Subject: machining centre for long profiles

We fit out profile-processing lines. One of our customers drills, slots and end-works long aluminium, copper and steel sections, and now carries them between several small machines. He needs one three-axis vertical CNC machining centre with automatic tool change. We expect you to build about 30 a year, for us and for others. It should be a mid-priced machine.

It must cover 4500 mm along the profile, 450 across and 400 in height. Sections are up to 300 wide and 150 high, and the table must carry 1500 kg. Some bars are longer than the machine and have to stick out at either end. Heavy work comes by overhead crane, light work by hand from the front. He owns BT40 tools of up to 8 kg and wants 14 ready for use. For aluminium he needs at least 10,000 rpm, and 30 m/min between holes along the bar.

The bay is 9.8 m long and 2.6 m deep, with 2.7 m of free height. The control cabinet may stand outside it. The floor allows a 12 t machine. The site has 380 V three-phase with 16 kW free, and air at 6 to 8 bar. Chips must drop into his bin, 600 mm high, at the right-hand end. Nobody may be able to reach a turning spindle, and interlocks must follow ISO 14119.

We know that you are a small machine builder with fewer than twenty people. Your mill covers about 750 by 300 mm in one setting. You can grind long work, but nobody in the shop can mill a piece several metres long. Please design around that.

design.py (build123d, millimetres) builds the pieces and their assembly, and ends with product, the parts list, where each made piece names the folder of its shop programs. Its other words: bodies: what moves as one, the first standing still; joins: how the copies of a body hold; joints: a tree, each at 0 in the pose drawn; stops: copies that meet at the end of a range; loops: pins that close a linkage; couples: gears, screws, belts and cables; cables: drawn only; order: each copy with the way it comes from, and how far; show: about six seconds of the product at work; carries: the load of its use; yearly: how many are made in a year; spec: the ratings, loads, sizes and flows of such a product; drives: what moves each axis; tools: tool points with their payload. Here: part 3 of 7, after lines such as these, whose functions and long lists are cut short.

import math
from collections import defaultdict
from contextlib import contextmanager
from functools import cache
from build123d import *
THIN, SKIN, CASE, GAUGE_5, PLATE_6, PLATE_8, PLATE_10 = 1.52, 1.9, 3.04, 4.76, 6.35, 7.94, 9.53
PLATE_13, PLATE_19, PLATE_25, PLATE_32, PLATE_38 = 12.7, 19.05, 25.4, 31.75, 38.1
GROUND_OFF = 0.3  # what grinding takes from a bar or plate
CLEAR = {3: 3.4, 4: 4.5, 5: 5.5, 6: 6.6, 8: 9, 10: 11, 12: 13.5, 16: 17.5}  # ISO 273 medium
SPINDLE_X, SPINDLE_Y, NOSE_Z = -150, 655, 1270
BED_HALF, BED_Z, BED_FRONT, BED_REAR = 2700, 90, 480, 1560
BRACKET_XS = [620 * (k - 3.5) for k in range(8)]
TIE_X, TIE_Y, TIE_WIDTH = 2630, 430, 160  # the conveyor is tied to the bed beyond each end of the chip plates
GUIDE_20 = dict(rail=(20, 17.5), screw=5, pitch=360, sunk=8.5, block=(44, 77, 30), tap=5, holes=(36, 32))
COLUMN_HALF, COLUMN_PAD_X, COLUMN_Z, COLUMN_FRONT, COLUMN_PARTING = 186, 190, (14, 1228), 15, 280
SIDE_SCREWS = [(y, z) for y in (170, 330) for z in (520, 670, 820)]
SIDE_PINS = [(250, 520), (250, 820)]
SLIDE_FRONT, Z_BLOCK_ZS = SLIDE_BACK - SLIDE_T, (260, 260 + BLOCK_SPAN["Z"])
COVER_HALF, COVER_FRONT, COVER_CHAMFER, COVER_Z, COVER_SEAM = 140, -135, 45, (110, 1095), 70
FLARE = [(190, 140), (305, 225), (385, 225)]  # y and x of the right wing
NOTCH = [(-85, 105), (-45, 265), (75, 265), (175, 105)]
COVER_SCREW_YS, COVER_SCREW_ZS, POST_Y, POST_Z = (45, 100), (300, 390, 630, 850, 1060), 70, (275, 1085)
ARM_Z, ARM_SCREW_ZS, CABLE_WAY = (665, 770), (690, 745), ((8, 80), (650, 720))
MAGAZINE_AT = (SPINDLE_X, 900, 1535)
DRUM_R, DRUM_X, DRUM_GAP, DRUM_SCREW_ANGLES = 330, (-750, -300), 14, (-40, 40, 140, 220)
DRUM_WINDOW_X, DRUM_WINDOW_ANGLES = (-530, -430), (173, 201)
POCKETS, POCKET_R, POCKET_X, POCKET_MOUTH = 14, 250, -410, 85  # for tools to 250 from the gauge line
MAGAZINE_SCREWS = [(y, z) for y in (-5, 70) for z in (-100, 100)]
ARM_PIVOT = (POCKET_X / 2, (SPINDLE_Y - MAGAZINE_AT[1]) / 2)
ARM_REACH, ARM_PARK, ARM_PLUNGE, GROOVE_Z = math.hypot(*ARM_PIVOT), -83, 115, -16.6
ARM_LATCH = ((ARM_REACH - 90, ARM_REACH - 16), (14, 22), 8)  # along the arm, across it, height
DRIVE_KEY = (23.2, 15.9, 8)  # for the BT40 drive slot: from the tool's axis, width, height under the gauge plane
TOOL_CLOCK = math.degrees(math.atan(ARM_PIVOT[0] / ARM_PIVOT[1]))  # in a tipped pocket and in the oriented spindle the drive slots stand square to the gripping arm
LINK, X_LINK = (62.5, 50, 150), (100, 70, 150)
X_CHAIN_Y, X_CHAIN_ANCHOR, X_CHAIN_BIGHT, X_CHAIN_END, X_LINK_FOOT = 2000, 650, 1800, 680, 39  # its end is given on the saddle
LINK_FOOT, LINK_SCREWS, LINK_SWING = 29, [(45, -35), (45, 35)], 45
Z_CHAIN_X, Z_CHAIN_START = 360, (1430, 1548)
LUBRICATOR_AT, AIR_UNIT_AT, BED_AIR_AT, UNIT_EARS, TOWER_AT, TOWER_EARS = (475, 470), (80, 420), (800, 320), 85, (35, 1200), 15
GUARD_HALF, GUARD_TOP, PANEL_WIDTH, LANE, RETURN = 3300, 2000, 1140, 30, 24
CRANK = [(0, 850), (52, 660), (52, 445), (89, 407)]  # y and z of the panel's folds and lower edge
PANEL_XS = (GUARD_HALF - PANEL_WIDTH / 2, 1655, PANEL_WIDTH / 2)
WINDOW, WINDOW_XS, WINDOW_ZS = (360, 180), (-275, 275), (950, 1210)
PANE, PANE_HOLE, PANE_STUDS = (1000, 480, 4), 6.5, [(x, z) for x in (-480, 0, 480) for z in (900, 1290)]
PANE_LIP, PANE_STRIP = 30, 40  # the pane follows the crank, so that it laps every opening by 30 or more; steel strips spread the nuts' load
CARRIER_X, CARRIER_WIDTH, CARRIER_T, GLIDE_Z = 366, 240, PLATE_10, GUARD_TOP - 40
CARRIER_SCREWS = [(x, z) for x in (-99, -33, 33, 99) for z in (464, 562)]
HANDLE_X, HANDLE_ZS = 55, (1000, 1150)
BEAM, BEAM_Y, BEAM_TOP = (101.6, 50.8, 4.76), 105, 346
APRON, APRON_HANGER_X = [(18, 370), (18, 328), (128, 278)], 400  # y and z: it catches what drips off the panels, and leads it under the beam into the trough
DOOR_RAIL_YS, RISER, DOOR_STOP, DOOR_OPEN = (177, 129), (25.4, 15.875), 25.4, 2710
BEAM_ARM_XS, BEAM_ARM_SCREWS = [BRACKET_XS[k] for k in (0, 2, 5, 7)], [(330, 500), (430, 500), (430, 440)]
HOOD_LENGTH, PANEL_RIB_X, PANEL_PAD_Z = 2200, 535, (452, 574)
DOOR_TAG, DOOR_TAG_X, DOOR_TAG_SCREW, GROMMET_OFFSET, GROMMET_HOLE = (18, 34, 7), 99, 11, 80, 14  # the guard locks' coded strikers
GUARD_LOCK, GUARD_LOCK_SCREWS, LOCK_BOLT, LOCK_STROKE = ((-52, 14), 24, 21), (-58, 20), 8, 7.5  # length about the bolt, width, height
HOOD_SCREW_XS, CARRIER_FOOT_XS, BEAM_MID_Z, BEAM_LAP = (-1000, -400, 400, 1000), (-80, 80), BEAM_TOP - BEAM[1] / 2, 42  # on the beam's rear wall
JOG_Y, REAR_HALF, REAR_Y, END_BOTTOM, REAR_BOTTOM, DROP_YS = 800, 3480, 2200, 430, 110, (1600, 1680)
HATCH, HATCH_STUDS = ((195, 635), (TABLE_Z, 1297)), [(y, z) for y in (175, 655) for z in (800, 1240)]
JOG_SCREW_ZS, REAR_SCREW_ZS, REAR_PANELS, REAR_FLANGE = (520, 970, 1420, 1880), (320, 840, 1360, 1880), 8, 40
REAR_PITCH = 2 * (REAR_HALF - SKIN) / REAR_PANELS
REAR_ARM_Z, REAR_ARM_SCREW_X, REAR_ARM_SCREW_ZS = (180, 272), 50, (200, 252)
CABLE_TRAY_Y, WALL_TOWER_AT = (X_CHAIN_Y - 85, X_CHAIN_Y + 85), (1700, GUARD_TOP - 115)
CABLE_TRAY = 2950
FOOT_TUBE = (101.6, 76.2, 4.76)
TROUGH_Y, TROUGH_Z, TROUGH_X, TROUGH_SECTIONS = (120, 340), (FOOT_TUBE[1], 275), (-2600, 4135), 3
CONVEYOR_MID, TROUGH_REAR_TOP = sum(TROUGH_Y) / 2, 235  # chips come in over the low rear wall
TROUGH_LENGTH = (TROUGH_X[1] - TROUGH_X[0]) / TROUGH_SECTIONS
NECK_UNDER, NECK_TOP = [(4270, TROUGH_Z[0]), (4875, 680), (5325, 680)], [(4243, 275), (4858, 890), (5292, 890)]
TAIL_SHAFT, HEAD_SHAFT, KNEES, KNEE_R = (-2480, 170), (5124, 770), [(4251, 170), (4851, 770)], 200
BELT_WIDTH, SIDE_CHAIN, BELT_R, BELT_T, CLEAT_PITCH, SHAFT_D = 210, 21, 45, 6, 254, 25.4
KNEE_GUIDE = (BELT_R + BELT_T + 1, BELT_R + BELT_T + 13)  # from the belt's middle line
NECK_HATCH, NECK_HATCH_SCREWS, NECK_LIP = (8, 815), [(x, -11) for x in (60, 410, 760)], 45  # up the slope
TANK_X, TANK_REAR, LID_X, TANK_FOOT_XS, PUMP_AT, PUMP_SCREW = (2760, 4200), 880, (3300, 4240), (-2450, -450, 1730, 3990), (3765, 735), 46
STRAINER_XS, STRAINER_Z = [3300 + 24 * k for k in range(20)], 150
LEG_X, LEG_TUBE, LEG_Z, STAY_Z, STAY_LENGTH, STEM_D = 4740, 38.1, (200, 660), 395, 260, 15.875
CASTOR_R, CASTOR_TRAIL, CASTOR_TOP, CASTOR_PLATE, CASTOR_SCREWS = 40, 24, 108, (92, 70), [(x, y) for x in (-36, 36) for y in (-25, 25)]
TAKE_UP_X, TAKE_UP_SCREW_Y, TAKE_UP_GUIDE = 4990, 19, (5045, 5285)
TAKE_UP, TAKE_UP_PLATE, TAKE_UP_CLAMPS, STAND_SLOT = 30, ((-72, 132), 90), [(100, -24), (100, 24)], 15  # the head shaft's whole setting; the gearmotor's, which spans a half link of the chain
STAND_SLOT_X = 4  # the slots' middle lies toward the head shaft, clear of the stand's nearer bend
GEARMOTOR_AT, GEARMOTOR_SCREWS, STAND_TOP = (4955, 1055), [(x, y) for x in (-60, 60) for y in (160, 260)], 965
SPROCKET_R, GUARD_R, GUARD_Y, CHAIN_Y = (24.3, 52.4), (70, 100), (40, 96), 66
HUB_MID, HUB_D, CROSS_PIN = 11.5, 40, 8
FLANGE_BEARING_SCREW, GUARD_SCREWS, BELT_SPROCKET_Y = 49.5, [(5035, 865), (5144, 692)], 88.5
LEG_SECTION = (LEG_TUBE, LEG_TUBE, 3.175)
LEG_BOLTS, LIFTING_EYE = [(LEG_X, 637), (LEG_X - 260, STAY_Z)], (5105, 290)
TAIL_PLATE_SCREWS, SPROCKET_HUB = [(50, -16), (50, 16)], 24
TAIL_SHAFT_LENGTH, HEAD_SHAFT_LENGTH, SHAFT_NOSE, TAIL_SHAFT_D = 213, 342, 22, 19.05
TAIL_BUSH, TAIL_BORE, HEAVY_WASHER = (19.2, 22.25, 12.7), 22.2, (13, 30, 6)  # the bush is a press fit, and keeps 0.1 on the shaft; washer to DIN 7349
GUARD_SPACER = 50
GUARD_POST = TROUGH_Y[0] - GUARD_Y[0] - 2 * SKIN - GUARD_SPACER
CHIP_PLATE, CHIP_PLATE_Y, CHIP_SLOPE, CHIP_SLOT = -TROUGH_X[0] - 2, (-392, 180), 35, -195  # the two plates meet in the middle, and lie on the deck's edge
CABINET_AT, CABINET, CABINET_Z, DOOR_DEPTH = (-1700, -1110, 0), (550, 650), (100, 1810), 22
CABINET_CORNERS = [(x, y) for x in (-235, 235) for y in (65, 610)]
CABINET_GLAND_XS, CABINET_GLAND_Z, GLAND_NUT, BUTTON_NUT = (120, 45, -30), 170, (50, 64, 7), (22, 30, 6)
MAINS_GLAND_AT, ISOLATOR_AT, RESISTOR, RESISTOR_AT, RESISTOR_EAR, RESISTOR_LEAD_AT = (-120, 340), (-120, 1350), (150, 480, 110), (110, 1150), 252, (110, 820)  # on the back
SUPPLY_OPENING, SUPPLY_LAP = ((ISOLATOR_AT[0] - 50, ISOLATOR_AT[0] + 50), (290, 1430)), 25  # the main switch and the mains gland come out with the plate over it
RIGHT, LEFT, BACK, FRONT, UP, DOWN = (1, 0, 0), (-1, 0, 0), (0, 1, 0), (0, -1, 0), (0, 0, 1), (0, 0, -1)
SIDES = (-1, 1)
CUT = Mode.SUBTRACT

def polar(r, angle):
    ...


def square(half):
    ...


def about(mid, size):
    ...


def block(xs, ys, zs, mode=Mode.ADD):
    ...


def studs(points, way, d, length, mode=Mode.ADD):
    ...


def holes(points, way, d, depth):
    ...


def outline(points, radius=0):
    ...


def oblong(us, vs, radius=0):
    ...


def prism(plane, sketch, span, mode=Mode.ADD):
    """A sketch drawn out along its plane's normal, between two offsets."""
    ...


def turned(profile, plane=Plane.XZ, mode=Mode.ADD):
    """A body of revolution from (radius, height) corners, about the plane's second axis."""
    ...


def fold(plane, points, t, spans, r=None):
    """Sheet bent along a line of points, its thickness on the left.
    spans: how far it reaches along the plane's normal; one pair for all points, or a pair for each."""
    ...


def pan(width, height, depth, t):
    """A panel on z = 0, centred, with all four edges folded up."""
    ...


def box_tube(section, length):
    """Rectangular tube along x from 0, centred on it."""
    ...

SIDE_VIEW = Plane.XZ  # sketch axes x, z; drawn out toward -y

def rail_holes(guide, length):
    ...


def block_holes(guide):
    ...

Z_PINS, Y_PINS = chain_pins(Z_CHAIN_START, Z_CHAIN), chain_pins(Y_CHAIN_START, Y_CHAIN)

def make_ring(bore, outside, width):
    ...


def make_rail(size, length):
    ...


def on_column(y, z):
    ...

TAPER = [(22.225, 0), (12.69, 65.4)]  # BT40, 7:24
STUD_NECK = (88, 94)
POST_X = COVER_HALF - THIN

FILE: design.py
@cache
def make_head_hood():
    (low, top), half, front, c = COVER_Z, COVER_HALF, COVER_FRONT, COVER_CHAMFER
    with BuildPart() as hood:
        fold(Plane.XY, [(-half, COVER_SEAM - 0.5), (-half, front + c), (c - half, front), (half - c, front), (half, front + c), (half, COVER_SEAM - 0.5)], THIN,
             [(low, top), (low, top), (low, top - c), (low, top - c), (low, top), (low, top)])
        prism(Plane.YZ, outline(NOTCH), (half - 5, half + 5), CUT)
        holes([(-half, COVER_SCREW_YS[0], z) for z in COVER_SCREW_ZS], RIGHT, CLEAR[5], 2 * half)
    return hood.part


@cache
def make_head_wing():
    """The right side of the head cover; it flares out over the Z slide."""
    low, top = COVER_Z
    with BuildPart() as wing:
        fold(Plane.XY, [(COVER_HALF, COVER_SEAM + 0.5)] + [(x, y) for y, x in FLARE], THIN, [(low, top), (low, top), (low - 70, top - 8), (low - 85, top - 45)])
        prism(Plane.YZ, outline(NOTCH), (COVER_HALF - 5, COVER_HALF + 5), CUT)
        holes([(COVER_HALF, COVER_SCREW_YS[1], z) for z in COVER_SCREW_ZS + ARM_SCREW_ZS], LEFT, CLEAR[5], THIN)
        prism(flare_plane(), oblong(*CABLE_WAY, 12), (-THIN, 0), CUT)  # behind the chain arm
    return wing.part


def flare_plane():
    (y0, x0), (y1, x1) = FLARE[:2]
    return Plane((x0, y0, 0), (x1 - x0, y1 - y0, 0), (y1 - y0, x0 - x1, 0))


@cache
def make_edge_trim():
    """Lines the cable way."""
    way = lambda grown: oblong(*[(a - grown, b + grown) for a, b in CABLE_WAY], 12 + grown)
    with BuildPart() as trim:
        prism(flare_plane(), way(0), (-THIN, 0))
        for span in ((-THIN - 1.5, -THIN), (0, 1.5)):
            prism(flare_plane(), way(2), span)
        prism(flare_plane(), way(-2), (-THIN - 1.5, 1.5), CUT)
    return trim.part


@cache
def make_head_side():
    """The left side of the head cover; flat, so that the change arm passes it."""
    low, top = COVER_Z
    with BuildPart() as side:
        prism(Plane.YZ, outline([(COVER_SEAM + 0.5, low), (SLIDE_FRONT - 4, low), (SLIDE_FRONT - 4, top - 30), (FLARE[1][0], top - 8), (FLARE[0][0], top), (COVER_SEAM + 0.5, top)]), (-COVER_HALF, -POST_X))
        holes([(-COVER_HALF, COVER_SCREW_YS[1], z) for z in COVER_SCREW_ZS], RIGHT, CLEAR[5], THIN)
    return side.part


@cache
def make_head_lid():
    top, c = COVER_Z[1], COVER_CHAMFER
    with BuildPart() as lid:
        inside = (-POST_X, POST_X)
        fold(Plane.YZ, [(SLIDE_FRONT - 10, top - 22), (FLARE[0][0] + 30, top - 2), (COVER_FRONT + c + 2.5, top - 2), (COVER_FRONT + 3, top - c - 1.5)], THIN, [inside, inside, inside, (c - POST_X, POST_X - c)])
    return lid.part


CHAIN_ARM_Y, CHAIN_ARM_Z = Z_PINS[-1][0] - LINK_FOOT - SPINDLE_Y, Z_PINS[-1][1] - LINK[0] - NOSE_Z


@cache
def make_chain_arm():
    x, y, end = COVER_HALF + CASE, CHAIN_ARM_Y - CASE, Z_CHAIN_X + 90
    with BuildPart() as arm:
        fold(Plane.XY, [(x, COVER_SEAM + 10), (x, y), (end, y), (end, y + 70)], CASE, ARM_Z)
        holes([(COVER_HALF, COVER_SCREW_YS[1], z) for z in ARM_SCREW_ZS], RIGHT, CLEAR[5], CASE)
        holes([(Z_CHAIN_X + x, y, CHAIN_ARM_Z - z) for z, x in LINK_SCREWS], BACK, CLEAR[6], CASE)
    return arm.part


# ---------------------------------------------------------------- magazine

BRACKET_X = (-COLUMN_PAD_X - PLATE_38 + 2 * GROUND_OFF, -COLUMN_PAD_X)
MAGAZINE_ON_COLUMN = on_column(*MAGAZINE_AT[1:])
BACK_PLATE_X, ARM_LEVEL = (DRUM_X[1] - 14, DRUM_X[1]), -POCKET_R - POCKET_MOUTH + GROOVE_Z
ALONG_X = Plane((0, 0, 0), (0, 1, 0), (0, 0, -1))  # for bodies of revolution about x


@cache
def make_magazine_bracket():
    y, z = MAGAZINE_ON_COLUMN
    with BuildPart() as bracket:
        prism(Plane.YZ, outline([(y - 35, z - 135), (130, z - 185), (365, z - 185), (365, z + 185), (130, z + 185), (y - 35, z + 135)], 12), BRACKET_X)
        holes([(BRACKET_X[0], a, b) for a, b in SIDE_SCREWS + [(y + a, z + b) for a, b in MAGAZINE_SCREWS]], RIGHT, CLEAR[12], PLATE_38)
        holes([(BRACKET_X[0], a, b) for a, b in SIDE_PINS], RIGHT, 10, PLATE_38)
    return bracket.part


@cache
def make_magazine_frame():
    """Back plate, mounting boss, index gearmotor and tilt cylinder."""
    with BuildPart() as frame:
        studs([(BACK_PLATE_X[0], 0, 0)], RIGHT, 2 * (DRUM_R - THIN), 14)
        block((DRUM_X[1], BRACKET_X[0]), (-30, 95), about(0, 260))
        block((DRUM_X[1], BRACKET_X[0] - 10), (-10, 75), about(0, 140), CUT)
        studs([(BACK_PLATE_X[0], 0, 0)], LEFT, 170, 58)
        studs([(BACK_PLATE_X[1], 20, 235)], RIGHT, 100, 115)
        studs([(BACK_PLATE_X[0] - 22, 0, -195)], UP, 50, 120)
        holes([(BACK_PLATE_X[0] - 58, 0, 0)], RIGHT, 60.1, 53)
        holes([(BACK_PLATE_X[0] - 45.2, 0, 0)], RIGHT, 120.1, 30.2)
        holes([(BRACKET_X[0], y, z) for y, z in MAGAZINE_SCREWS], LEFT, 12, 26)
        for angle in DRUM_SCREW_ANGLES:
            holes([(sum(BACK_PLATE_X) / 2, *polar(DRUM_R, angle))], (0, *polar(-1, angle)), 5, 14)
    return frame.part


@cache
def make_magazine_disc():
    with BuildPart() as disc:
        x = BACK_PLATE_X[0]
        turned([(0, x - 5.1), (30, x - 5.1), (30, x - 15.1), (60, x - 15.1), (60, x - 45.1), (30, x - 45.1), (30, POCKET_X + 15), (POCKET_R + 15, POCKET_X + 15), (POCKET_R + 15, POCKET_X - 15),
                (180, POCKET_X - 15), (170, POCKET_X), (0, POCKET_X)], ALONG_X)
        for k in range(POCKETS):
            with Locations(pocket_place(k)):
                Box(104, 70.4, 80, mode=CUT)
                Cylinder(5.05, 83, rotation=(90, 0, 0), mode=CUT)
    return disc.part


def pocket_place(k):
    """The trunnion of a pocket; its z runs along the tool's taper toward the pull stud, its x outward from the disc."""
    out = (0, *polar(1, 360 * k / POCKETS - 90))
    return Location(Plane((POCKET_X, out[1] * POCKET_R, out[2] * POCKET_R), out, RIGHT))


@cache
def make_tool_pocket():
    m = -POCKET_MOUTH
    with BuildPart() as pocket:
        turned([(TAPER[0][0], m), (35, m), (35, 25), (7.7, 25), (7.7, m + STUD_NECK[1]), (7.1, m + STUD_NECK[1]), (7.1, m + STUD_NECK[1] - 4), (9, m + 72), (TAPER[1][0], m + 72), (TAPER[1][0], m + TAPER[1][1])])
        for s in SIDES:
            studs([(0, s * 34, 0)], (0, s, 0), 10, 7)
        prism(Plane.XY.rotated((0, 0, TOOL_CLOCK)), oblong((DRIVE_KEY[0], 33), about(0, DRIVE_KEY[1])), (m - DRIVE_KEY[2], m))  # keeps the holder clocked
    return pocket.part


@cache
def make_cam_box():
    with BuildPart() as box:
        prism(Plane.XY, oblong((DRUM_X[1], -148), (-225, -35)), (-250, 150))
        studs([(-230, -135, 150)], UP, 124, 230)  # cam motor
        block((DRUM_X[1] + 12, -160), (-213, -47), (-80, 138), CUT)
        holes([(*ARM_PIVOT, -250)], UP, 60.1, 160)
        holes([(*ARM_PIVOT, -200)], UP, 76.1, 30.2)
    return box.part


@cache
def make_arm_sleeve():
    with BuildPart() as sleeve:
        turned([(0, -96), (30, -96), (30, -169.9), (38, -169.9), (38, -199.9), (30, -199.9), (30, -300), (0, -300)])
        with BuildSketch(Plane.XY.offset(-300)):
            RegularPolygon(18.05, 6, major_radius=False)
        extrude(amount=200, mode=CUT)
    return sleeve.part


@cache
def make_change_arm():
    """With its splined shaft. Each hand opens the way that the arm swings to grip, and has a key for the BT40 drive slot, which tapers to enter on the swing and passes under the keys of spindle and pocket."""
    tip, half = DRIVE_KEY[0], DRIVE_KEY[1] / 2
    key = [(-half, 38), (-half, 30), (1 - half, tip), (half - 1, tip), (half, 30), (half, 38)]
    with BuildPart() as arm:
        with BuildSketch(Plane.XY.offset(ARM_LEVEL - 6.5)):
            Circle(45)
            for turn in (0, 180):
                with Locations(Rot(0, 0, turn)):
                    Polygon((0, -30), (ARM_REACH - 10, -42), (ARM_REACH + 22, -38), (ARM_REACH + 34, -14), (ARM_REACH + 34, 8), (ARM_REACH - 30, 8), (ARM_REACH - 30, 27), (0, 30), align=None)
            with PolarLocations(ARM_REACH, 2):
                with Locations((0, 20)):
                    SlotCenterToCenter(40, 54, rotation=90, mode=CUT)
        extrude(amount=13)
        for s in SIDES:
            prism(Plane.XY, outline([(s * (ARM_REACH + x), -s * y) for x, y in key]), (ARM_LEVEL - 10, ARM_LEVEL + 6.5))
            block([s * x for x in ARM_LATCH[0]], [s * y for y in ARM_LATCH[1]], about(ARM_LEVEL, ARM_LATCH[2]), CUT)
        with BuildSketch(Plane.XY.offset(ARM_LEVEL + 6.5)):
            RegularPolygon(18, 6, major_radius=False)
        extrude(amount=-102 - ARM_LEVEL - 6.5)
    return arm.part


@cache
def make_arm_latch():
    """Closes a hand's mouth behind the holder's groove."""
    (root, tip), (near, far), height = ARM_LATCH
    with BuildPart() as latch:
        prism(Plane.XY, outline([(root, near), (tip - 7, near), (tip - 2, far - 2), (tip - 5, far), (root, far)]), about(ARM_LEVEL, height))
    return latch.part


@cache
def make_drum():
    def band(xs, radii, start, end):
        section = Plane((0, 0, 0), (0, *polar(1, start)), (0, *polar(1, start - 90)))
        return Solid.revolve((section * oblong(radii, sorted(x * section.y_dir.X for x in xs))).face(), end - start, Axis.X)

    with BuildPart() as drum:
        add(band(DRUM_X, (DRUM_R - THIN, DRUM_R), DRUM_GAP - 90, 270 - DRUM_GAP))
        add(band(DRUM_WINDOW_X, about(DRUM_R, 10), *DRUM_WINDOW_ANGLES), mode=CUT)
        for angle in DRUM_SCREW_ANGLES:
            holes([(sum(BACK_PLATE_X) / 2, *polar(DRUM_R + 1, angle))], (0, *polar(-1, angle)), CLEAR[5], 5)
    return drum.part


@cache
def make_drum_lid():
    with BuildPart() as lid:
        with BuildSketch(Plane.YZ.offset(DRUM_X[0])):
            Circle(DRUM_R - THIN)
            with Locations((0, -DRUM_R)):
                RectangleRounded(150, 260, 30, mode=CUT)
        extrude(amount=THIN)
    return lid.part


# ---------------------------------------------------------------- guard

BEAM_REAR = BEAM_Y + BEAM[0]


def front_panel(handle=0):
    """A cranked panel with four windows; its outer face is y = 0."""
    half, edge = PANEL_WIDTH / 2 - 0.5, 2 * SKIN
    with BuildPart() as panel:
        fold(Plane.YZ, [(RETURN, GUARD_TOP), (0, GUARD_TOP), *CRANK], SKIN, (edge - half, half - edge))
        fold(Plane.XY, [(-half, RETURN), (-half, 0), (half, 0), (half, RETURN)], SKIN, (CRANK[0][1] + 12, GUARD_TOP - edge))
        with BuildSketch(SIDE_VIEW):
            with Locations(*[(x, z) for x in WINDOW_XS for z in WINDOW_ZS]):
                SlotOverall(*WINDOW)
        extrude(amount=-SKIN, mode=CUT)
        holes([(x, 0, z) for x, z in PANE_STUDS], BACK, 5, SKIN)
        holes([(s * CARRIER_X + x, CRANK[1][0], z) for s in SIDES for x, z in CARRIER_SCREWS], BACK, CLEAR[5], SKIN)
        if handle:
            holes([(handle * (PANEL_WIDTH / 2 - HANDLE_X), 0, z) for z in HANDLE_ZS], BACK, CLEAR[6], SKIN)
    return panel.part


@cache
def make_front_panel():
    return front_panel()


@cache
def make_centre_door(side):
    return front_panel(handle=-side)


@cache
def make_panel_rib():
    """Welded on edge inside a panel, near each side."""
    (_, upper), (step, lower) = CRANK[:2]
    with BuildPart() as rib:
        prism(Plane.YZ, outline([(SKIN, GUARD_TOP - 10), (SKIN, upper + 6), (SKIN + 1.7, upper - 6), (step + SKIN, lower + 0.4), (step + SKIN, PANEL_PAD_Z[0]),
                                 (step + RETURN, PANEL_PAD_Z[0]), (step + RETURN, lower + 3), (RETURN, upper + 3), (RETURN, GUARD_TOP - 10)]), about(0, PLATE_10))
    return rib.part


@cache
def make_panel_pad():
    """Welded inside a panel: takes a rib's load to a carrier, on whose screws it is centred."""
    middle = sum(PANEL_PAD_Z) / 2
    with BuildPart() as pad:
        prism(SIDE_VIEW, oblong((-CARRIER_WIDTH / 2, PANEL_RIB_X - PLATE_10 / 2 - CARRIER_X), [z - middle for z in PANEL_PAD_Z], 3), (-GAUGE_5, 0))
        holes([(x, 0, z - middle) for x, z in CARRIER_SCREWS], BACK, CLEAR[5], GAUGE_5)
    return pad.part


@cache
def make_window_pane():
    width, height, thick = PANE
    (_, knee), (step, lower) = CRANK[:2]
    lip = (SKIN + PANE_LIP * step / (knee - lower), knee + 0.5 - PANE_LIP)
    with BuildPart() as pane:
        fold(Plane.YZ, [(SKIN, knee + 4 + height), (SKIN, knee + 0.5), lip], thick, about(0, width), 10 * thick)
        holes([(x, SKIN, z) for x, z in PANE_STUDS], BACK, PANE_HOLE, thick)
    return pane.part


@cache
def make_pane_strip():
    low, high = (z for x, z in PANE_STUDS if not x)
    with BuildPart() as strip:
        prism(SIDE_VIEW, oblong(about(0, PANE_STRIP), (low - 40, high + 40), 4), (-CASE, 0))
        holes([(0, 0, low), (0, 0, high)], BACK, CLEAR[5], CASE)
    return strip.part


@cache
def make_door_glide():
    """On a door's outer rib, 1 clear of the panel behind it, on which it bears when the door is pushed."""
    with BuildPart() as glide:
        prism(Plane.XY, outline([(-4.5, RETURN), (4.5, RETURN), (2, LANE - 1), (-2, LANE - 1)]), about(GLIDE_Z, 40))
    return glide.part


def carrier_foot(lane):
    """Height of the underside of a carrier's foot: lane 0 is the fixed panel's, 2 the centre door's."""
    return BEAM_TOP + GUIDE_20["block"][2] + (33, RISER[1], 0)[lane]


@cache
def make_carrier(lane):
    """Screwed inside a panel; its foot passes under the panels behind it to a guide block, or to the beam."""
    y, foot = CRANK[1][0] + SKIN + GAUGE_5 - lane * LANE, carrier_foot(lane)
    knee = CRANK[2][1] + 3
    end = [(BEAM_REAR, foot), (BEAM_REAR, BEAM_TOP - BEAM_LAP)] if lane == 0 else [(DOOR_RAIL_YS[lane - 1] + 23, foot)]
    with BuildPart() as carrier:
        fold(Plane.YZ, [(y, 585), (y, knee), (y + knee - foot, foot), *end], CARRIER_T, about(0, CARRIER_WIDTH))
        holes([(x, y, z) for x, z in CARRIER_SCREWS], BACK, 5, CARRIER_T)
        if lane:
            holes([(a, DOOR_RAIL_YS[lane - 1] + b, foot) for a, b in block_holes(GUIDE_20)], UP, CLEAR[5], CARRIER_T)
            holes([(a * DOOR_TAG_X, DOOR_RAIL_YS[lane - 1] + b * DOOR_TAG_SCREW, foot) for a in SIDES for b in SIDES], UP, CLEAR[4], CARRIER_T)
        else:
            holes([(x, BEAM_REAR, BEAM_MID_Z) for x in CARRIER_FOOT_XS], BACK, CLEAR[5], CARRIER_T)
    return carrier.part


@cache
def make_door_handle():
    """Bow handle; its feet stand on z = 0."""
    span = HANDLE_ZS[1] - HANDLE_ZS[0]
    with BuildPart() as handle:
        with BuildLine(SIDE_VIEW) as bow:
            FilletPolyline((-span / 2, 0), (-span / 2, 45), (span / 2, 45), (span / 2, 0), radius=20)
        with BuildSketch():
            with Locations((-span / 2, 0)):
                Circle(9)
        sweep(path=bow.line)
        holes([(s * span / 2, 0, 0) for s in SIDES], UP, 6, 14)
    return handle.part


def door_rail(lane):
    """From and to of the right-hand rail of that lane: it ends where the door's blocks stop."""
    reach = CARRIER_X + GUIDE_20["block"][1] / 2
    return PANEL_XS[lane] - reach, DOOR_OPEN + reach


def make_door_rail(lane):
    a, b = door_rail(lane)
    return make_rail(20, b - a)

def door_rail_holes(lane):
    """x of the rail's screws, and of its two stops."""
    a, b = door_rail(lane)
    return [(a + b) / 2 + x for x in rail_holes(GUIDE_20, b - a)], [a - DOOR_STOP / 2, b + DOOR_STOP / 2]


DOOR_SWITCH_XS = {lane: PANEL_XS[lane] - CARRIER_X - DOOR_TAG_X for lane in (1, 2)}
BEAM_HOOD_XS = [HOOD_LENGTH / 2 + x for x in HOOD_SCREW_XS]
BEAM_CARRIER_XS = [PANEL_XS[0] + s * CARRIER_X + x for s in SIDES for x in CARRIER_FOOT_XS]


@cache
def make_door_beam(side):
    """One half, from the middle of the machine."""
    with BuildPart() as beam:
        top, lanes = BEAM[1] / 2, [y - BEAM_Y - BEAM[0] / 2 for y in DOOR_RAIL_YS]
        box_tube(BEAM, GUARD_HALF - 5)
        holes([(x, lanes[1], top) for x in sum(door_rail_holes(2), [])], DOWN, 5, BEAM[2])
        for x, y in zip(DOOR_SWITCH_XS.values(), lanes):
            holes([(x - GROMMET_OFFSET, y, top)], DOWN, GROMMET_HOLE, BEAM[2])
        holes([(DOOR_SWITCH_XS[2] + a, lanes[1], top) for a in GUARD_LOCK_SCREWS], DOWN, 4, BEAM[2])
        holes([(x, BEAM[0] / 2, 0) for x in BEAM_HOOD_XS + BEAM_CARRIER_XS], FRONT, 5, BEAM[2])
        handed(side)
    return beam.part


@cache
def make_rail_riser():
    """Under the rail and the lock of a middle door."""
    with BuildPart() as riser:
        block((DOOR_SWITCH_XS[1] + GUARD_LOCK_SCREWS[0] - 8, door_rail(1)[1] + DOOR_STOP), about(0, RISER[0]), (0, RISER[1]))
        holes([(x, 0, 0) for x in sum(door_rail_holes(1), [])], UP, 5, RISER[1])
        holes([(DOOR_SWITCH_XS[1] + a, 0, 0) for a in GUARD_LOCK_SCREWS], UP, 4, RISER[1])
    return riser.part


@cache
def make_door_switch():
    """Guard lock on z = 0: a spring raises the bolt into the door's tag, and a solenoid draws it back."""
    xs, width, height = GUARD_LOCK
    with BuildPart() as case:
        block((GUARD_LOCK_SCREWS[0] - 6, GUARD_LOCK_SCREWS[1] + 6), about(0, width), (0, 6))
        block(xs, about(0, width), (6, height))
        holes([(x, 0, 0) for x in GUARD_LOCK_SCREWS], UP, CLEAR[4], 6)
        holes([(0, 0, 2)], UP, LOCK_BOLT + 0.1, height)
        holes([(0, 0, 2)], UP, LOCK_BOLT + 4.1, LOCK_STROKE + 3.5)
    return case.part


@cache
def make_door_bolt():
    r, low, top = LOCK_BOLT / 2, 2 + LOCK_STROKE, GUARD_LOCK[2] + LOCK_STROKE
    with BuildPart() as bolt:
        turned([(0, low), (r + 2, low), (r + 2, low + 3.5), (r, low + 3.5), (r, top - 1), (r - 1, top), (0, top)])
    return bolt.part


@cache
def make_door_stop():
    with BuildPart() as stop:
        block(about(0, DOOR_STOP), about(0, 22), (0, 22))
        holes([(0, 0, 0)], UP, CLEAR[5], 22)
        holes([(0, 0, 22)], DOWN, 9.5, 13)
    return stop.part


@cache
def make_door_tag():
    """Hangs from z = 0."""
    with BuildPart() as tag:
        prism(Plane.XY, oblong(about(0, DOOR_TAG[0]), about(0, DOOR_TAG[1]), 3), (-DOOR_TAG[2], 0))
        holes([(0, s * DOOR_TAG_SCREW, 0) for s in SIDES], DOWN, 4, DOOR_TAG[2])
        holes([(0, 0, 0)], DOWN, LOCK_BOLT + 1, DOOR_TAG[2])
    return tag.part


@cache
def make_grommet(hole, wall):
    """The wall's outer face is z = 0."""
    r = hole / 2
    with BuildPart() as grommet:
        turned([(r - 3, 2), (r + 2, 2), (r + 2, 0), (r, 0), (r, -wall), (r + 1, -wall), (r, -wall - 2), (r - 3, -wall - 2)])
    return grommet.part


@cache
def make_apron():
    with BuildPart() as apron:
        fold(Plane.YZ, APRON, SKIN, about(0, GUARD_HALF / 3))
    return apron.part


@cache
def make_apron_hanger():
    """From the beam's front to the apron's floor."""
    a, b = Vector(*APRON[1]), Vector(*APRON[2])
    way = (b - a).normalized()
    floor = [tuple(a + way * along + Vector(-way.Y, way.X) * SKIN)[:2] for along in (70, 15)]
    with BuildPart() as hanger:
        prism(Plane.YZ, outline([(BEAM_Y, BEAM_TOP - 9), (BEAM_Y, BEAM_TOP - BEAM[1] + 9), *floor, (floor[1][0], BEAM_TOP - 9)]), about(0, PLATE_10))
    return hanger.part


@cache
def make_rail_hood():
    """Leads chips over the door rails into the conveyor."""
    with BuildPart() as hood:
        fold(Plane.YZ, [(BEAM_REAR + SKIN, BEAM_TOP - BEAM_LAP), (BEAM_REAR + SKIN, 405), (85, 510)], SKIN, about(0, HOOD_LENGTH))
        for x in BEAM_ARM_XS:
            block(about(beside_bracket(x) - math.copysign(HOOD_LENGTH / 2, x), 22), about(BEAM_REAR, 10), (BEAM_TOP - BEAM_LAP, BEAM_TOP - 15), CUT)
        holes([(x, BEAM_REAR, BEAM_MID_Z) for x in HOOD_SCREW_XS], BACK, CLEAR[5], SKIN)
    return hood.part


def beside_bracket(x):
    """A beam arm lies against the outer face of the table bracket at x."""
    return x + math.copysign((PLATE_32 + PLATE_13) / 2, x)


@cache
def make_beam_arm():
    with BuildPart() as arm:
        low = BEAM_TOP - BEAM[1] + 4
        prism(Plane.YZ, outline([(BEAM_REAR, low), (290, low), (465, 415), (465, 535), (295, 535), (235, 400), (235, BEAM_TOP - 18), (BEAM_REAR, BEAM_TOP - 18)]), about(0, PLATE_13))
        holes([(-PLATE_13, y, z) for y, z in BEAM_ARM_SCREWS], RIGHT, CLEAR[12], 2 * PLATE_13)
    return arm.part


def handed(side):
    """Mirrors a right-hand piece for the left."""
    if side < 0:
        mirror(about=Plane.YZ, mode=Mode.REPLACE)


JOG_SCREW_X, END_X = GUARD_HALF - 22, GUARD_HALF - 0.5


@cache
def make_front_end_wall(side):
    with BuildPart() as wall:
        x, seam = END_X + SKIN, JOG_Y - 60
        prism(Plane.YZ, outline([(0, GUARD_TOP), *CRANK[:3], (78, END_BOTTOM - 12), (seam, END_BOTTOM), (seam, GUARD_TOP)]), (END_X, x))
        fold(Plane.XY, [(x, seam), (x, JOG_Y), (x - 42, JOG_Y)], SKIN, (END_BOTTOM, GUARD_TOP))
        prism(Plane.YZ, oblong(*HATCH, 6), (END_X, x), CUT)
        holes([(JOG_SCREW_X, JOG_Y, z) for z in JOG_SCREW_ZS], FRONT, CLEAR[6], SKIN)
        holes([(END_X, y, z) for y, z in HATCH_STUDS], RIGHT, 5, SKIN)
        handed(side)
    return wall.part


@cache
def make_hatch_cover():
    (y0, y1), (z0, z1) = HATCH
    with BuildPart() as cover:
        prism(Plane.YZ, oblong((y0 - 35, y1 + 35), (z0 - 15, z1 + 15), 8), (-SKIN, 0))
        holes([(0, y, z) for y, z in HATCH_STUDS], LEFT, 6.5, SKIN)
    return cover.part


REAR_SCREW_Y = REAR_Y - 24


@cache
def make_rear_end_wall(side):
    with BuildPart() as wall:
        x, seam = REAR_HALF, JOG_Y + 60
        prism(Plane.YZ, outline([(seam, END_BOTTOM), (DROP_YS[0], END_BOTTOM + 15), (DROP_YS[1], REAR_BOTTOM), (REAR_Y, REAR_BOTTOM), (REAR_Y, GUARD_TOP), (seam, GUARD_TOP)]), (x - SKIN, x))
        fold(Plane.XY, [(END_X - 40, JOG_Y), (x, JOG_Y), (x, seam)], SKIN, (END_BOTTOM, GUARD_TOP))
        holes([(JOG_SCREW_X, JOG_Y, z) for z in JOG_SCREW_ZS], BACK, CLEAR[6], SKIN)
        holes([(x, REAR_SCREW_Y, z) for z in REAR_SCREW_ZS], LEFT, CLEAR[6], SKIN)
        if side < 0:
            holes([(x, WALL_TOWER_AT[0], WALL_TOWER_AT[1] + s * TOWER_EARS) for s in SIDES], LEFT, CLEAR[6], SKIN)
        handed(side)
    return wall.part


@cache
def make_rear_panel():
    """Its outer face is z = 0; y is the height from its middle."""
    mid = (GUARD_TOP + REAR_BOTTOM) / 2
    with BuildPart() as panel:
        pan(REAR_PITCH, GUARD_TOP - REAR_BOTTOM, REAR_FLANGE, SKIN)
        holes([(-REAR_PITCH / 2, z - mid, REAR_Y - REAR_SCREW_Y) for z in REAR_SCREW_ZS], RIGHT, CLEAR[6], REAR_PITCH)
    return panel.part


@cache
def make_rear_arm():
    """Arm and post in one plate, on the left of x = 0."""
    (low, high), inner = REAR_ARM_Z, REAR_SCREW_Y - 16
    with BuildPart() as arm:
        prism(Plane.YZ, outline([(BED_REAR + PLATE_13, low), (REAR_Y - 8, low), (REAR_Y - 8, REAR_SCREW_ZS[-1] + 25), (inner, REAR_SCREW_ZS[-1] + 25), (inner - 12, high + 70), (inner - 70, high), (BED_REAR + PLATE_13, high)]), (-PLATE_10, 0))
        holes([(0, REAR_SCREW_Y, z) for z in REAR_SCREW_ZS], LEFT, 6, PLATE_10)
    return arm.part


@cache
def make_rear_arm_foot():
    with BuildPart() as foot:
        prism(SIDE_VIEW, oblong((-REAR_ARM_SCREW_X - 22, 12), (REAR_ARM_Z[0] - 5, REAR_ARM_Z[1] + 5), 4), (-PLATE_13, 0))
        holes([(-REAR_ARM_SCREW_X, 0, z) for z in REAR_ARM_SCREW_ZS], BACK, CLEAR[12], PLATE_13)
    return foot.part


@cache
def make_cable_tray():
    """From x = 0. The X chain is anchored in the right-hand one; in the left-hand one the holes are drains."""
    y0, y1 = CABLE_TRAY_Y
    with BuildPart() as tray:
        fold(Plane.YZ, [(y0, 70), (y0, 0), (y1, 0), (y1, 70)], SKIN, (0, CABLE_TRAY))
        holes([(X_CHAIN_ANCHOR + BED_HALF - CABLE_TRAY - x, X_CHAIN_Y + y, 0) for x, y in LINK_SCREWS], UP, CLEAR[6], SKIN)
    return tray.part


# ---------------------------------------------------------------- conveyor and tank

INSIDE_Y = (TROUGH_Y[0] + CASE, TROUGH_Y[1] - CASE)
TRACK_BAR, TRACK_LENGTH = (12.7, 25.4), 3257
NECK_SLOPE = Plane((NECK_TOP[0][0], 0, NECK_TOP[0][1]), (1, 0, 1), (-1, 0, 1))


@cache
def make_trough(strainer=False, tail=False):
    """One section, from x = 0; the first one carries the tail shaft, and the last one drains into the tank through slots."""
    (y0, y1), (z0, z1) = TROUGH_Y, TROUGH_Z
    with BuildPart() as trough:
        fold(Plane.YZ, [(y0, z1), (y0, z0), (y1, z0), (y1, TROUGH_REAR_TOP)], CASE, (0, TROUGH_LENGTH))
        if strainer:
            strainer_slots(y1, TROUGH_X[1] - TROUGH_LENGTH)
        if tail:
            holes([(TAIL_SHAFT[0] - TROUGH_X[0] + x, y0, TAIL_SHAFT[1] + z) for x, z in TAIL_PLATE_SCREWS], BACK, CLEAR[8], y1 - y0)
    return trough.part


def strainer_slots(y, start):
    with BuildSketch(SIDE_VIEW.offset(-y)) as slots:
        with Locations(*[(x - start, STRAINER_Z) for x in STRAINER_XS]):
            SlotOverall(70, 6, rotation=90)
    extrude(slots.sketch, 2 * CASE, both=True, mode=CUT)


@cache
def make_trough_end():
    with BuildPart() as end:
        prism(Plane.YZ, oblong(TROUGH_Y, TROUGH_Z, 3), (-CASE, 0))
    return end.part


@cache
def make_trough_lid():
    with BuildPart() as lid:
        block(LID_X, TROUGH_Y, (0, CASE))
    return lid.part


@cache
def make_tank_foot():
    with BuildPart() as foot:
        box_tube(FOOT_TUBE, TROUGH_Y[1] - TROUGH_Y[0])
    return foot.part


@cache
def make_tank_tie():
    with BuildPart() as tie:
        prism(Plane.XY, oblong(about(0, TIE_WIDTH), (TROUGH_Y[1], TIE_Y + 22)), (0, PLATE_6))
        holes([(0, TIE_Y, 0)], UP, CLEAR[12], PLATE_6)
    return tie.part


@cache
def make_chip_plate():
    """Reaches from the X cover to the trough, slotted for the table's brackets; y runs up the slope."""
    with BuildPart() as plate:
        block((0, CHIP_PLATE), CHIP_PLATE_Y, about(0, CASE))
        for x in BRACKET_XS[len(BRACKET_XS) // 2:]:
            block(about(x, PLATE_32 + 0.2), (CHIP_SLOT, CHIP_PLATE_Y[1]), about(0, CASE), CUT)
    return plate.part


@cache
def make_tank():
    """Floor and long walls; an end plate is seal-welded over each end."""
    (x0, x1), y0 = TANK_X, TROUGH_Y[1]
    half, depth = (TANK_REAR - y0) / 2, TROUGH_Z[1] - TROUGH_Z[0]
    with BuildPart() as tank:
        fold(Plane.YZ, [(-half, depth), (-half, 0), (half, 0), (half, depth)], CASE, about(0, x1 - x0 - 2 * CASE))
        with BuildSketch(SIDE_VIEW.offset(half)):
            with Locations(*[(x - (x0 + x1) / 2, STRAINER_Z - TROUGH_Z[0]) for x in STRAINER_XS]):
                SlotOverall(70, 6, rotation=90)
        extrude(amount=-CASE, mode=CUT)
    return tank.part


@cache
def make_tank_end():
    with BuildPart() as end:
        prism(Plane.YZ, oblong((TROUGH_Y[1], TANK_REAR), TROUGH_Z), (0, CASE))
    return end.part


@cache
def make_tank_lid():
    with BuildPart() as lid:
        prism(Plane.XY, oblong(TANK_X, (TROUGH_Y[1] + 1, TANK_REAR), 10), (0, GAUGE_5))
        holes([(*PUMP_AT, 0)], UP, 104, GAUGE_5)
        holes([(PUMP_AT[0] + x, PUMP_AT[1] + y, 0) for x, y in square(PUMP_SCREW)], UP, 6, GAUGE_5)
        prism(Plane.XY, oblong((2785, 3100), (500, 780), 20), (0, GAUGE_5), CUT)  # filling and cleaning hole
    return lid.part


@cache
def make_coolant_pump():
    with BuildPart() as pump:
        turned([(0, -185), (50, -185), (50, -140), (26, -130), (26, 0), (76, 0), (76, 10), (44, 10), (44, 28), (52, 34), (52, 100), (56, 100), (56, 128), (46, 136), (0, 136)])
        block((-100, -45), about(0, 66), (40, 90))
        studs([(0, 40, 22)], BACK, 30, 45)
        holes([(x, y, 0) for x, y in square(PUMP_SCREW)], UP, CLEAR[6], 10)
    return pump.part


@cache
def make_neck_side():
    t = CASE
    with BuildPart() as side:
        prism(SIDE_VIEW, outline([(TROUGH_X[1], TROUGH_Z[0]), *NECK_UNDER, *NECK_TOP[::-1], (TROUGH_X[1], TROUGH_Z[1])]), (-t, 0))
        with BuildSketch(SIDE_VIEW):
            with Locations(HEAD_SHAFT):
                SlotCenterToCenter(TAKE_UP, 32)
        extrude(amount=-t, mode=CUT)
        holes([(HEAD_SHAFT[0] + x, 0, HEAD_SHAFT[1] + z) for x, z in TAKE_UP_CLAMPS], BACK, CLEAR[8], t)
        holes([(x, 0, z) for x, z in LEG_BOLTS], BACK, CLEAR[8], t)
        holes([NECK_SLOPE.from_local_coords((x, 0, z)) for x, z in NECK_HATCH_SCREWS], BACK, 5, t)
    return side.part


@cache
def make_neck_floor():
    with BuildPart() as floor:
        fold(SIDE_VIEW, [(TROUGH_X[1], TROUGH_Z[0]), *NECK_UNDER[:2], (NECK_UNDER[1][0] + 130, NECK_UNDER[1][1])], CASE, (-INSIDE_Y[1], -INSIDE_Y[0]))
    return floor.part


@cache
def make_neck_cover():
    x, top = NECK_TOP[1]
    with BuildPart() as cover:
        fold(SIDE_VIEW, [NECK_UNDER[2], NECK_TOP[2], (x, top), (x - NECK_LIP, top - NECK_LIP)], CASE, (-INSIDE_Y[1], -INSIDE_Y[0]))
        holes([(*LIFTING_EYE, top)], DOWN, CLEAR[16], CASE)
    return cover.part


@cache
def make_neck_hatch():
    """Screwed over the incline, so that a jam can be cleared; x runs up the slope."""
    y0, y1 = TROUGH_Y
    with BuildPart() as hatch:
        fold(Plane.YZ, [(y0, -22), (y0, SKIN), (y1, SKIN), (y1, -22)], SKIN, NECK_HATCH)
        holes([(x, y0 - SKIN, z) for x, z in NECK_HATCH_SCREWS], BACK, CLEAR[5], y1 - y0 + 2 * SKIN)
    return hatch.part


def belt_band(points, half):
    """All that lies within half of the belt's middle line, which rounds the knees."""
    with BuildSketch() as band:
        with BuildLine() as line:
            FilletPolyline(*points, radius=KNEE_R)
        add(Face(line.wire().offset_2d(half)))
    return band.sketch


BELT_LINE = [TAIL_SHAFT, *KNEES, HEAD_SHAFT]
KNEE_LINE = [(TROUGH_X[1] + 25, KNEES[0][1]), *KNEES, (HEAD_SHAFT[0] - 150, KNEES[1][1])]


@cache
def make_conveyor_belt():
    """Hinged steel belt between two side chains, which run on the sprockets and tracks; drawn as one band with its cleats."""
    with BuildPart() as belt:
        outside = belt_band(BELT_LINE, BELT_R + BELT_T)
        prism(SIDE_VIEW, outside, about(0, BELT_WIDTH))
        prism(SIDE_VIEW, belt_band(BELT_LINE, BELT_R), about(0, BELT_WIDTH), CUT)
        rim = outside.face().outer_wire()
        count = int(rim.length / CLEAT_PITCH)
        with BuildSketch(SIDE_VIEW):
            with Locations(*[Location(rim @ (k / count), (0, 0, math.degrees(math.atan2((rim % (k / count)).Y, (rim % (k / count)).X)))) for k in range(count)]):
                Rectangle(4, 22)
            add(belt_band(BELT_LINE, BELT_R + 1), mode=CUT)
        extrude(amount=BELT_WIDTH / 2 - 15, both=True)
        prism(SIDE_VIEW, belt_band(BELT_LINE, BELT_R + BELT_T / 2), about(0, BELT_WIDTH - 2 * SIDE_CHAIN), CUT)
    return belt.part


@cache
def make_knee_track():
    """Lies between the belt's two runs through both knees."""
    with BuildPart() as track:
        prism(SIDE_VIEW, belt_band(KNEE_LINE, BELT_R - 0.5), (-PLATE_13, 0))
        holes([(x, 0, z) for x, z in LEG_BOLTS], BACK, 8, PLATE_13)
    return track.part


@cache
def make_knee_guide(side):
    """Outside the belt's edge through both knees: the upper one (side 1) holds the loaded run down, the lower one carries the return run."""
    with BuildPart() as guide:
        with BuildSketch() as strips:
            add(belt_band(BELT_LINE, KNEE_GUIDE[1]))
            add(belt_band(BELT_LINE, KNEE_GUIDE[0]), mode=CUT)
            add(oblong((TROUGH_X[1] - 20, KNEE_LINE[-1][0] + 25), (0, NECK_TOP[1][1])), mode=Mode.INTERSECT)
        prism(SIDE_VIEW, strips.faces().sort_by(Axis.Y)[side > 0], (-PLATE_13, 0))
    return guide.part


TRACK_XS = [TAIL_SHAFT[0] + 75 + k * (TRACK_LENGTH + 1) for k in range(2)]


@cache
def make_track_bar():
    with BuildPart() as bar:
        block((0, TRACK_LENGTH), about(0, TRACK_BAR[0]), (-TRACK_BAR[1], 0))
    return bar.part


@cache
def make_tail_plate():
    with BuildPart() as plate:
        prism(SIDE_VIEW, oblong((-30, 70), about(0, 60), 8), (-PLATE_13, 0))
        holes([(0, 0, 0)], BACK, TAIL_BORE, PLATE_13)
        holes([(x, 0, z) for x, z in TAIL_PLATE_SCREWS], BACK, 8, PLATE_13)
    return plate.part


@cache
def make_tail_shaft():
    with BuildPart() as shaft:
        studs([(0, 0, 0)], UP, TAIL_SHAFT_D, TAIL_SHAFT_LENGTH)
    return shaft.part


@cache
def make_head_shaft():
    with BuildPart() as shaft:
        studs([(0, 0, 0)], UP, SHAFT_D, HEAD_SHAFT_LENGTH)
        middle, hub = CONVEYOR_MID - CHAIN_Y + SHAFT_NOSE, BELT_SPROCKET_Y - (PLATE_10 + SPROCKET_HUB) / 2
        holes([(-SHAFT_D, 0, z) for z in (SHAFT_NOSE - HUB_MID, middle - hub, middle + hub)], RIGHT, CROSS_PIN, 2 * SHAFT_D)
    return shaft.part


@cache
def make_belt_sprocket(shaft):
    with BuildPart() as sprocket:
        with BuildSketch():
            Circle(BELT_R - 0.05)
            with PolarLocations(BELT_R + 1, 9):
                Circle(9.5, mode=CUT)
            Circle(shaft / 2 + 0.1, mode=CUT)
        extrude(amount=PLATE_10)
    return sprocket.part


@cache
def make_sprocket_hub():
    """Welded to a head sprocket and pinned to the shaft, which can so be drawn out."""
    with BuildPart() as hub:
        add(make_ring(SHAFT_D + 0.05, HUB_D, SPROCKET_HUB))
        holes([(-HUB_D, 0, SPROCKET_HUB / 2)], RIGHT, CROSS_PIN, 2 * HUB_D)
    return hub.part


@cache
def make_take_up_plate():
    """Carries a bearing, and slides between two guides until its slots are clamped."""
    with BuildPart() as plate:
        prism(SIDE_VIEW, oblong(TAKE_UP_PLATE[0], about(0, TAKE_UP_PLATE[1]), 6), (-PLATE_13, 0))
        with BuildSketch(SIDE_VIEW):
            Circle(16)
            with Locations(*TAKE_UP_CLAMPS):
                SlotCenterToCenter(TAKE_UP, CLEAR[8])
        extrude(amount=-PLATE_13, mode=CUT)
        holes([(s * FLANGE_BEARING_SCREW, 0, 0) for s in SIDES], BACK, 12, PLATE_13)
    return plate.part


@cache
def make_flange_bearing():
    """UCFL 205-16 on z = 0."""
    with BuildPart() as housing:
        with BuildSketch():
            SlotCenterToCenter(2 * FLANGE_BEARING_SCREW, 31)
            with Locations(*[(s * FLANGE_BEARING_SCREW, 0) for s in SIDES]):
                Circle(8, mode=CUT)
        extrude(amount=13)
        studs([(0, 0, 0)], UP, 68, 27)
        turned([(0, 0), (17, 0), (17, 8), (26, 8), (26, 23), (17, 23), (17, 27), (0, 27)], mode=CUT)
    return housing.part


@cache
def make_bearing_insert():
    with BuildPart() as insert:
        turned([(SHAFT_D / 2, 2), (16.9, 2), (16.9, 8.05), (25.95, 8.05), (25.95, 22.95), (16.9, 22.95), (16.9, 36), (SHAFT_D / 2, 36)])
        holes([(0, 0, 31.5)], RIGHT, 6, 20)
    return insert.part


@cache
def make_chain_sprocket(r, bore, teeth, keyed):
    """For 08B chain; the hub points to -z, and has a keyway and set screw, or a cross pin."""
    with BuildPart() as sprocket:
        with BuildSketch():
            Circle(r - 0.05)
            with PolarLocations(r + 0.5, teeth):
                Circle(4.3, mode=CUT)
        extrude(amount=3.5, both=True)
        studs([(0, 0, -3.5)], DOWN, HUB_D, 16)
        holes([(0, 0, 4)], DOWN, bore, 24)
        if keyed:
            block((-bore / 2 - 2.8, 0), about(0, 6.04), (-20, 4), CUT)
            holes([(0, 0, -HUB_MID)], RIGHT, 6, HUB_D)
        else:
            holes([(-HUB_D, 0, -HUB_MID)], RIGHT, CROSS_PIN, 2 * HUB_D)
    return sprocket.part


def two_wheels(radii):
    """The outline round a wheel on the gearmotor and one on the head shaft."""
    (a, b), (ra, rb) = (Vector(*GEARMOTOR_AT), Vector(*HEAD_SHAFT)), radii
    heading, lean = math.degrees(math.atan2((b - a).Y, (b - a).X)), math.degrees(math.acos((ra - rb) / (b - a).length))
    rim = lambda centre, r, angle: centre + Vector(*polar(r, heading + angle))
    with BuildSketch() as sketch:
        with BuildLine():
            Line(rim(a, ra, -lean), rim(b, rb, -lean))
            ThreePointArc(rim(b, rb, -lean), rim(b, rb, 0), rim(b, rb, lean))
            Line(rim(b, rb, lean), rim(a, ra, lean))
            ThreePointArc(rim(a, ra, lean), rim(a, ra, 180), rim(a, ra, -lean))
        make_face()
    return sketch.sketch


@cache
def make_roller_chain():
    with BuildPart() as chain:
        prism(SIDE_VIEW, two_wheels([r + 9 for r in SPROCKET_R]), about(0, 14))
        prism(SIDE_VIEW, two_wheels(SPROCKET_R), about(0, 14), CUT)
    return chain.part


@cache
def make_chain_guard_face():
    with BuildPart() as face:
        prism(SIDE_VIEW, two_wheels(GUARD_R), (-SKIN, 0))
        holes([(x, 0, z) for x, z in GUARD_SCREWS], BACK, CLEAR[6], SKIN)
    return face.part


@cache
def make_chain_guard_back():
    """Lies inside the rim; its openings follow the bearing and the gearmotor as they are set."""
    with BuildPart() as back:
        prism(SIDE_VIEW, two_wheels([r - SKIN - 1 for r in GUARD_R]), (-SKIN, 0))
        with BuildSketch(SIDE_VIEW):
            with Locations(HEAD_SHAFT):
                SlotCenterToCenter(TAKE_UP, 70)
                SlotCenterToCenter(TAKE_UP + 2 * FLANGE_BEARING_SCREW, HEAVY_WASHER[1] + 2)
            with Locations((GEARMOTOR_AT[0] + STAND_SLOT_X, GEARMOTOR_AT[1])):
                SlotCenterToCenter(STAND_SLOT, 30)
        extrude(amount=-SKIN, mode=CUT)
        holes([(x, 0, z) for x, z in GUARD_SCREWS], BACK, CLEAR[6], SKIN)
    return back.part


@cache
def make_guard_spacer():
    """Hexagon spacer; its stud points down from z = 0."""
    with BuildPart() as spacer:
        with BuildSketch():
            RegularPolygon(5, 6, major_radius=False)
        extrude(amount=GUARD_SPACER)
        studs([(0, 0, 0)], DOWN, 6, 10)
        holes([(0, 0, GUARD_SPACER)], DOWN, 6, 14)
    return spacer.part


@cache
def make_chain_guard_rim():
    """Rolled from one strip; its ends meet in the middle of the lower straight."""
    a, b = Vector(*GEARMOTOR_AT), Vector(*HEAD_SHAFT)
    heading, lean = math.degrees(math.atan2((b - a).Y, (b - a).X)), math.degrees(math.acos((GUARD_R[0] - GUARD_R[1]) / (b - a).length))
    seam = (a + b) / 2 + Vector(*polar(sum(GUARD_R) / 2, heading - lean))
    with BuildPart() as rim:
        span = (GUARD_Y[0] - GUARD_Y[1], -SKIN)
        prism(SIDE_VIEW, two_wheels(GUARD_R), span)
        prism(SIDE_VIEW, two_wheels([r - SKIN for r in GUARD_R]), span, CUT)
        with Locations(Location(Plane((seam.X, 0, seam.Y), (polar(1, heading - lean)[0], 0, polar(1, heading - lean)[1]), BACK))):
            Box(10, 0.6, 400, mode=CUT)
    return rim.part


@cache
def make_guard_post():
    with BuildPart() as post:
        studs([(0, 0, 0)], UP, STEM_D, GUARD_POST)
        holes([(0, 0, GUARD_POST)], DOWN, 6, 12)
    return post.part


@cache
def make_motor_stand():
    x, top = GEARMOTOR_AT[0], NECK_TOP[1][1]
    with BuildPart() as stand:
        fold(SIDE_VIEW, [(x + 110, top), (x + 110, STAND_TOP), (x - 92, STAND_TOP), (x - 92, top)], GAUGE_5, (-TROUGH_Y[1] + 10, -TROUGH_Y[0] - 10))
        with BuildSketch(Plane.XY.offset(STAND_TOP)):
            with Locations(*[(x + a + STAND_SLOT_X, y) for a, y in GEARMOTOR_SCREWS]):
                SlotCenterToCenter(STAND_SLOT, CLEAR[8])  # set the roller chain's slack
        extrude(amount=-GAUGE_5, mode=CUT)
    return stand.part


@cache
def make_gearmotor():
    """On the output shaft's axis, which runs along y."""
    foot = STAND_TOP - GEARMOTOR_AT[1]
    with BuildPart() as motor:
        turned([(0, 122), (48, 122), (48, 240), (44, 240), (44, 300), (58, 305), (58, 410), (48, 425), (0, 425)], Plane.XY)
        block(about(0, 146), (142, 278), (foot, foot + 10))
        block(about(0, 60), (142, 240), (foot, 0))
        holes([(0, 122, 0)], BACK, 22.1, 70)
        holes([(0, 150, 0)], BACK, 70.1, 30.2)
        holes([(x, y, foot) for x, y in GEARMOTOR_SCREWS], UP, CLEAR[8], 10)
    return motor.part


@cache
def make_gearmotor_shaft():
    with BuildPart() as shaft:
        turned([(0, CHAIN_Y - 20), (11, CHAIN_Y - 20), (11, 150.1), (35, 150.1), (35, 180.1), (11, 180.1), (11, 191), (0, 191)], Plane.XY)
        block((-13.5, 0), (CHAIN_Y - 18, CHAIN_Y + 14), about(0, 6))  # key
    return shaft.part


@cache
def make_leg_tube(length, bolt=None):
    with BuildPart() as tube:
        box_tube(LEG_SECTION, length)
        if bolt:
            holes([(bolt, -LEG_TUBE, 0)], BACK, CLEAR[8], 2 * LEG_TUBE)
    return tube.part


def make_leg():
    return make_leg_tube(LEG_Z[1] - LEG_Z[0], LEG_BOLTS[0][1] - LEG_Z[0])


def make_leg_stay():
    return make_leg_tube(STAY_LENGTH, LEG_BOLTS[1][0] - LEG_X + LEG_TUBE / 2 + STAY_LENGTH)


@cache
def make_leg_cap():
    with BuildPart() as cap:
        prism(Plane.XY, oblong(about(0, 46), about(0, 46), 5), (-PLATE_6, 0))
    return cap.part


@cache
def make_leg_stem():
    with BuildPart() as stem:
        studs([(0, 0, 0)], UP, STEM_D, LEG_Z[0] - CASTOR_TOP - 2 * PLATE_6)
    return stem.part


@cache
def make_castor_plate():
    with BuildPart() as plate:
        prism(Plane.XY, oblong(about(0, CASTOR_PLATE[0]), about(0, CASTOR_PLATE[1]), 6), (0, PLATE_6))
        holes([(x, y, 0) for x, y in CASTOR_SCREWS], UP, 6, PLATE_6)
    return plate.part


@cache
def make_take_up_lug():
    """Stands out from the head's side along z."""
    with BuildPart() as lug:
        prism(Plane.YZ, oblong(about(0, 32), (0, 34)), about(0, PLATE_13))
        holes([(-PLATE_13, 0, TAKE_UP_SCREW_Y)], RIGHT, 10, 2 * PLATE_13)
    return lug.part


@cache
def make_take_up_guide():
    with BuildPart() as guide:
        block(TAKE_UP_GUIDE, about(0, PLATE_13), about(0, PLATE_13))
    return guide.part


@cache
def make_castor():
    with BuildPart() as castor:
        prism(Plane.XY, oblong(about(0, CASTOR_PLATE[0]), about(0, CASTOR_PLATE[1]), 6), (CASTOR_TOP - 4, CASTOR_TOP))
        holes([(x, y, CASTOR_TOP) for x, y in CASTOR_SCREWS], DOWN, CLEAR[6], 4)
        studs([(0, 0, 92)], UP, 62, CASTOR_TOP - 96)
        prism(SIDE_VIEW, outline([(28, 92), (-30, 92), (-CASTOR_TRAIL - 14, CASTOR_R - 8), (-CASTOR_TRAIL + 10, CASTOR_R - 12)]), about(0, 36))
        block((-70, 40), about(0, 30), (0, 88), CUT)
        studs([(-CASTOR_TRAIL, -19, CASTOR_R)], BACK, 10, 38)
    return castor.part


@cache
def make_castor_wheel():
    with BuildPart() as wheel:
        turned([(5.1, -14.8), (12, -14.8), (14, -7), (32, -7), (33, -13), (38, -13), (CASTOR_R, -10), (CASTOR_R, 10), (38, 13), (33, 13), (32, 7), (14, 7), (12, 14.8), (5.1, 14.8)], Plane.XY)
    return wheel.part


# ---------------------------------------------------------------- control cabinet

CABINET_H, CABINET_MID = CABINET_Z[1] - CABINET_Z[0], sum(CABINET_Z) / 2
SHELL_Y, HINGE_OUT = (DOOR_DEPTH + 3, CABINET[1]), 7
SIDE_WIDTH = (SHELL_Y[1] - SHELL_Y[0]) / 2
RESISTOR_STUDS = [(RESISTOR_AT[0] + a * 50, RESISTOR_AT[1] + b * RESISTOR_EAR) for a in SIDES for b in SIDES]
SUPPLY_STUDS = [(x + s * SUPPLY_LAP / 2, z) for x, s in zip(SUPPLY_OPENING[0], SIDES) for z in range(305, SUPPLY_OPENING[1][1], 370)]


@cache
def make_cabinet_side():
    """Half a side wall, its outer face on z = 0; x runs along the cabinet's depth."""
    half = SIDE_WIDTH / 2
    with BuildPart() as side:
        fold(SIDE_VIEW, [(-half, 25), (-half, 0), (half, 0), (half, 25)], THIN, about(0, CABINET_H - 2 * CASE))
    return side.part


@cache
def make_cabinet_deck(roof):
    """The floor stands on four feet; the roof has two eye bolts at the front."""
    with BuildPart() as deck:
        prism(Plane.XY, oblong(about(0, CABINET[0]), SHELL_Y, 3), (0, CASE))
        holes([(x, y, 0) for x, y in CABINET_CORNERS[::2 if roof else 1]], UP, CLEAR[16], CASE)
    return deck.part


@cache
def make_cabinet_back():
    with BuildPart() as back:
        prism(SIDE_VIEW, oblong(about(0, CABINET[0] - 10), about(CABINET_MID, CABINET_H - 4), 3), (-THIN, 0))
        prism(SIDE_VIEW, oblong(*SUPPLY_OPENING, 6), (-THIN, 0), CUT)
        for spots, d in (([(x, CABINET_GLAND_Z) for x in CABINET_GLAND_XS], 50.5), (RESISTOR_STUDS + SUPPLY_STUDS, 5), ([RESISTOR_LEAD_AT], 20.5)):
            holes([(x, 0, z) for x, z in spots], BACK, d, THIN)
        with BuildSketch(SIDE_VIEW):
            with Locations((0, 1650)):
                with GridLocations(110, 16, 3, 8):
                    SlotOverall(90, 6)  # air outlet
        extrude(amount=-THIN, mode=CUT)
    return back.part
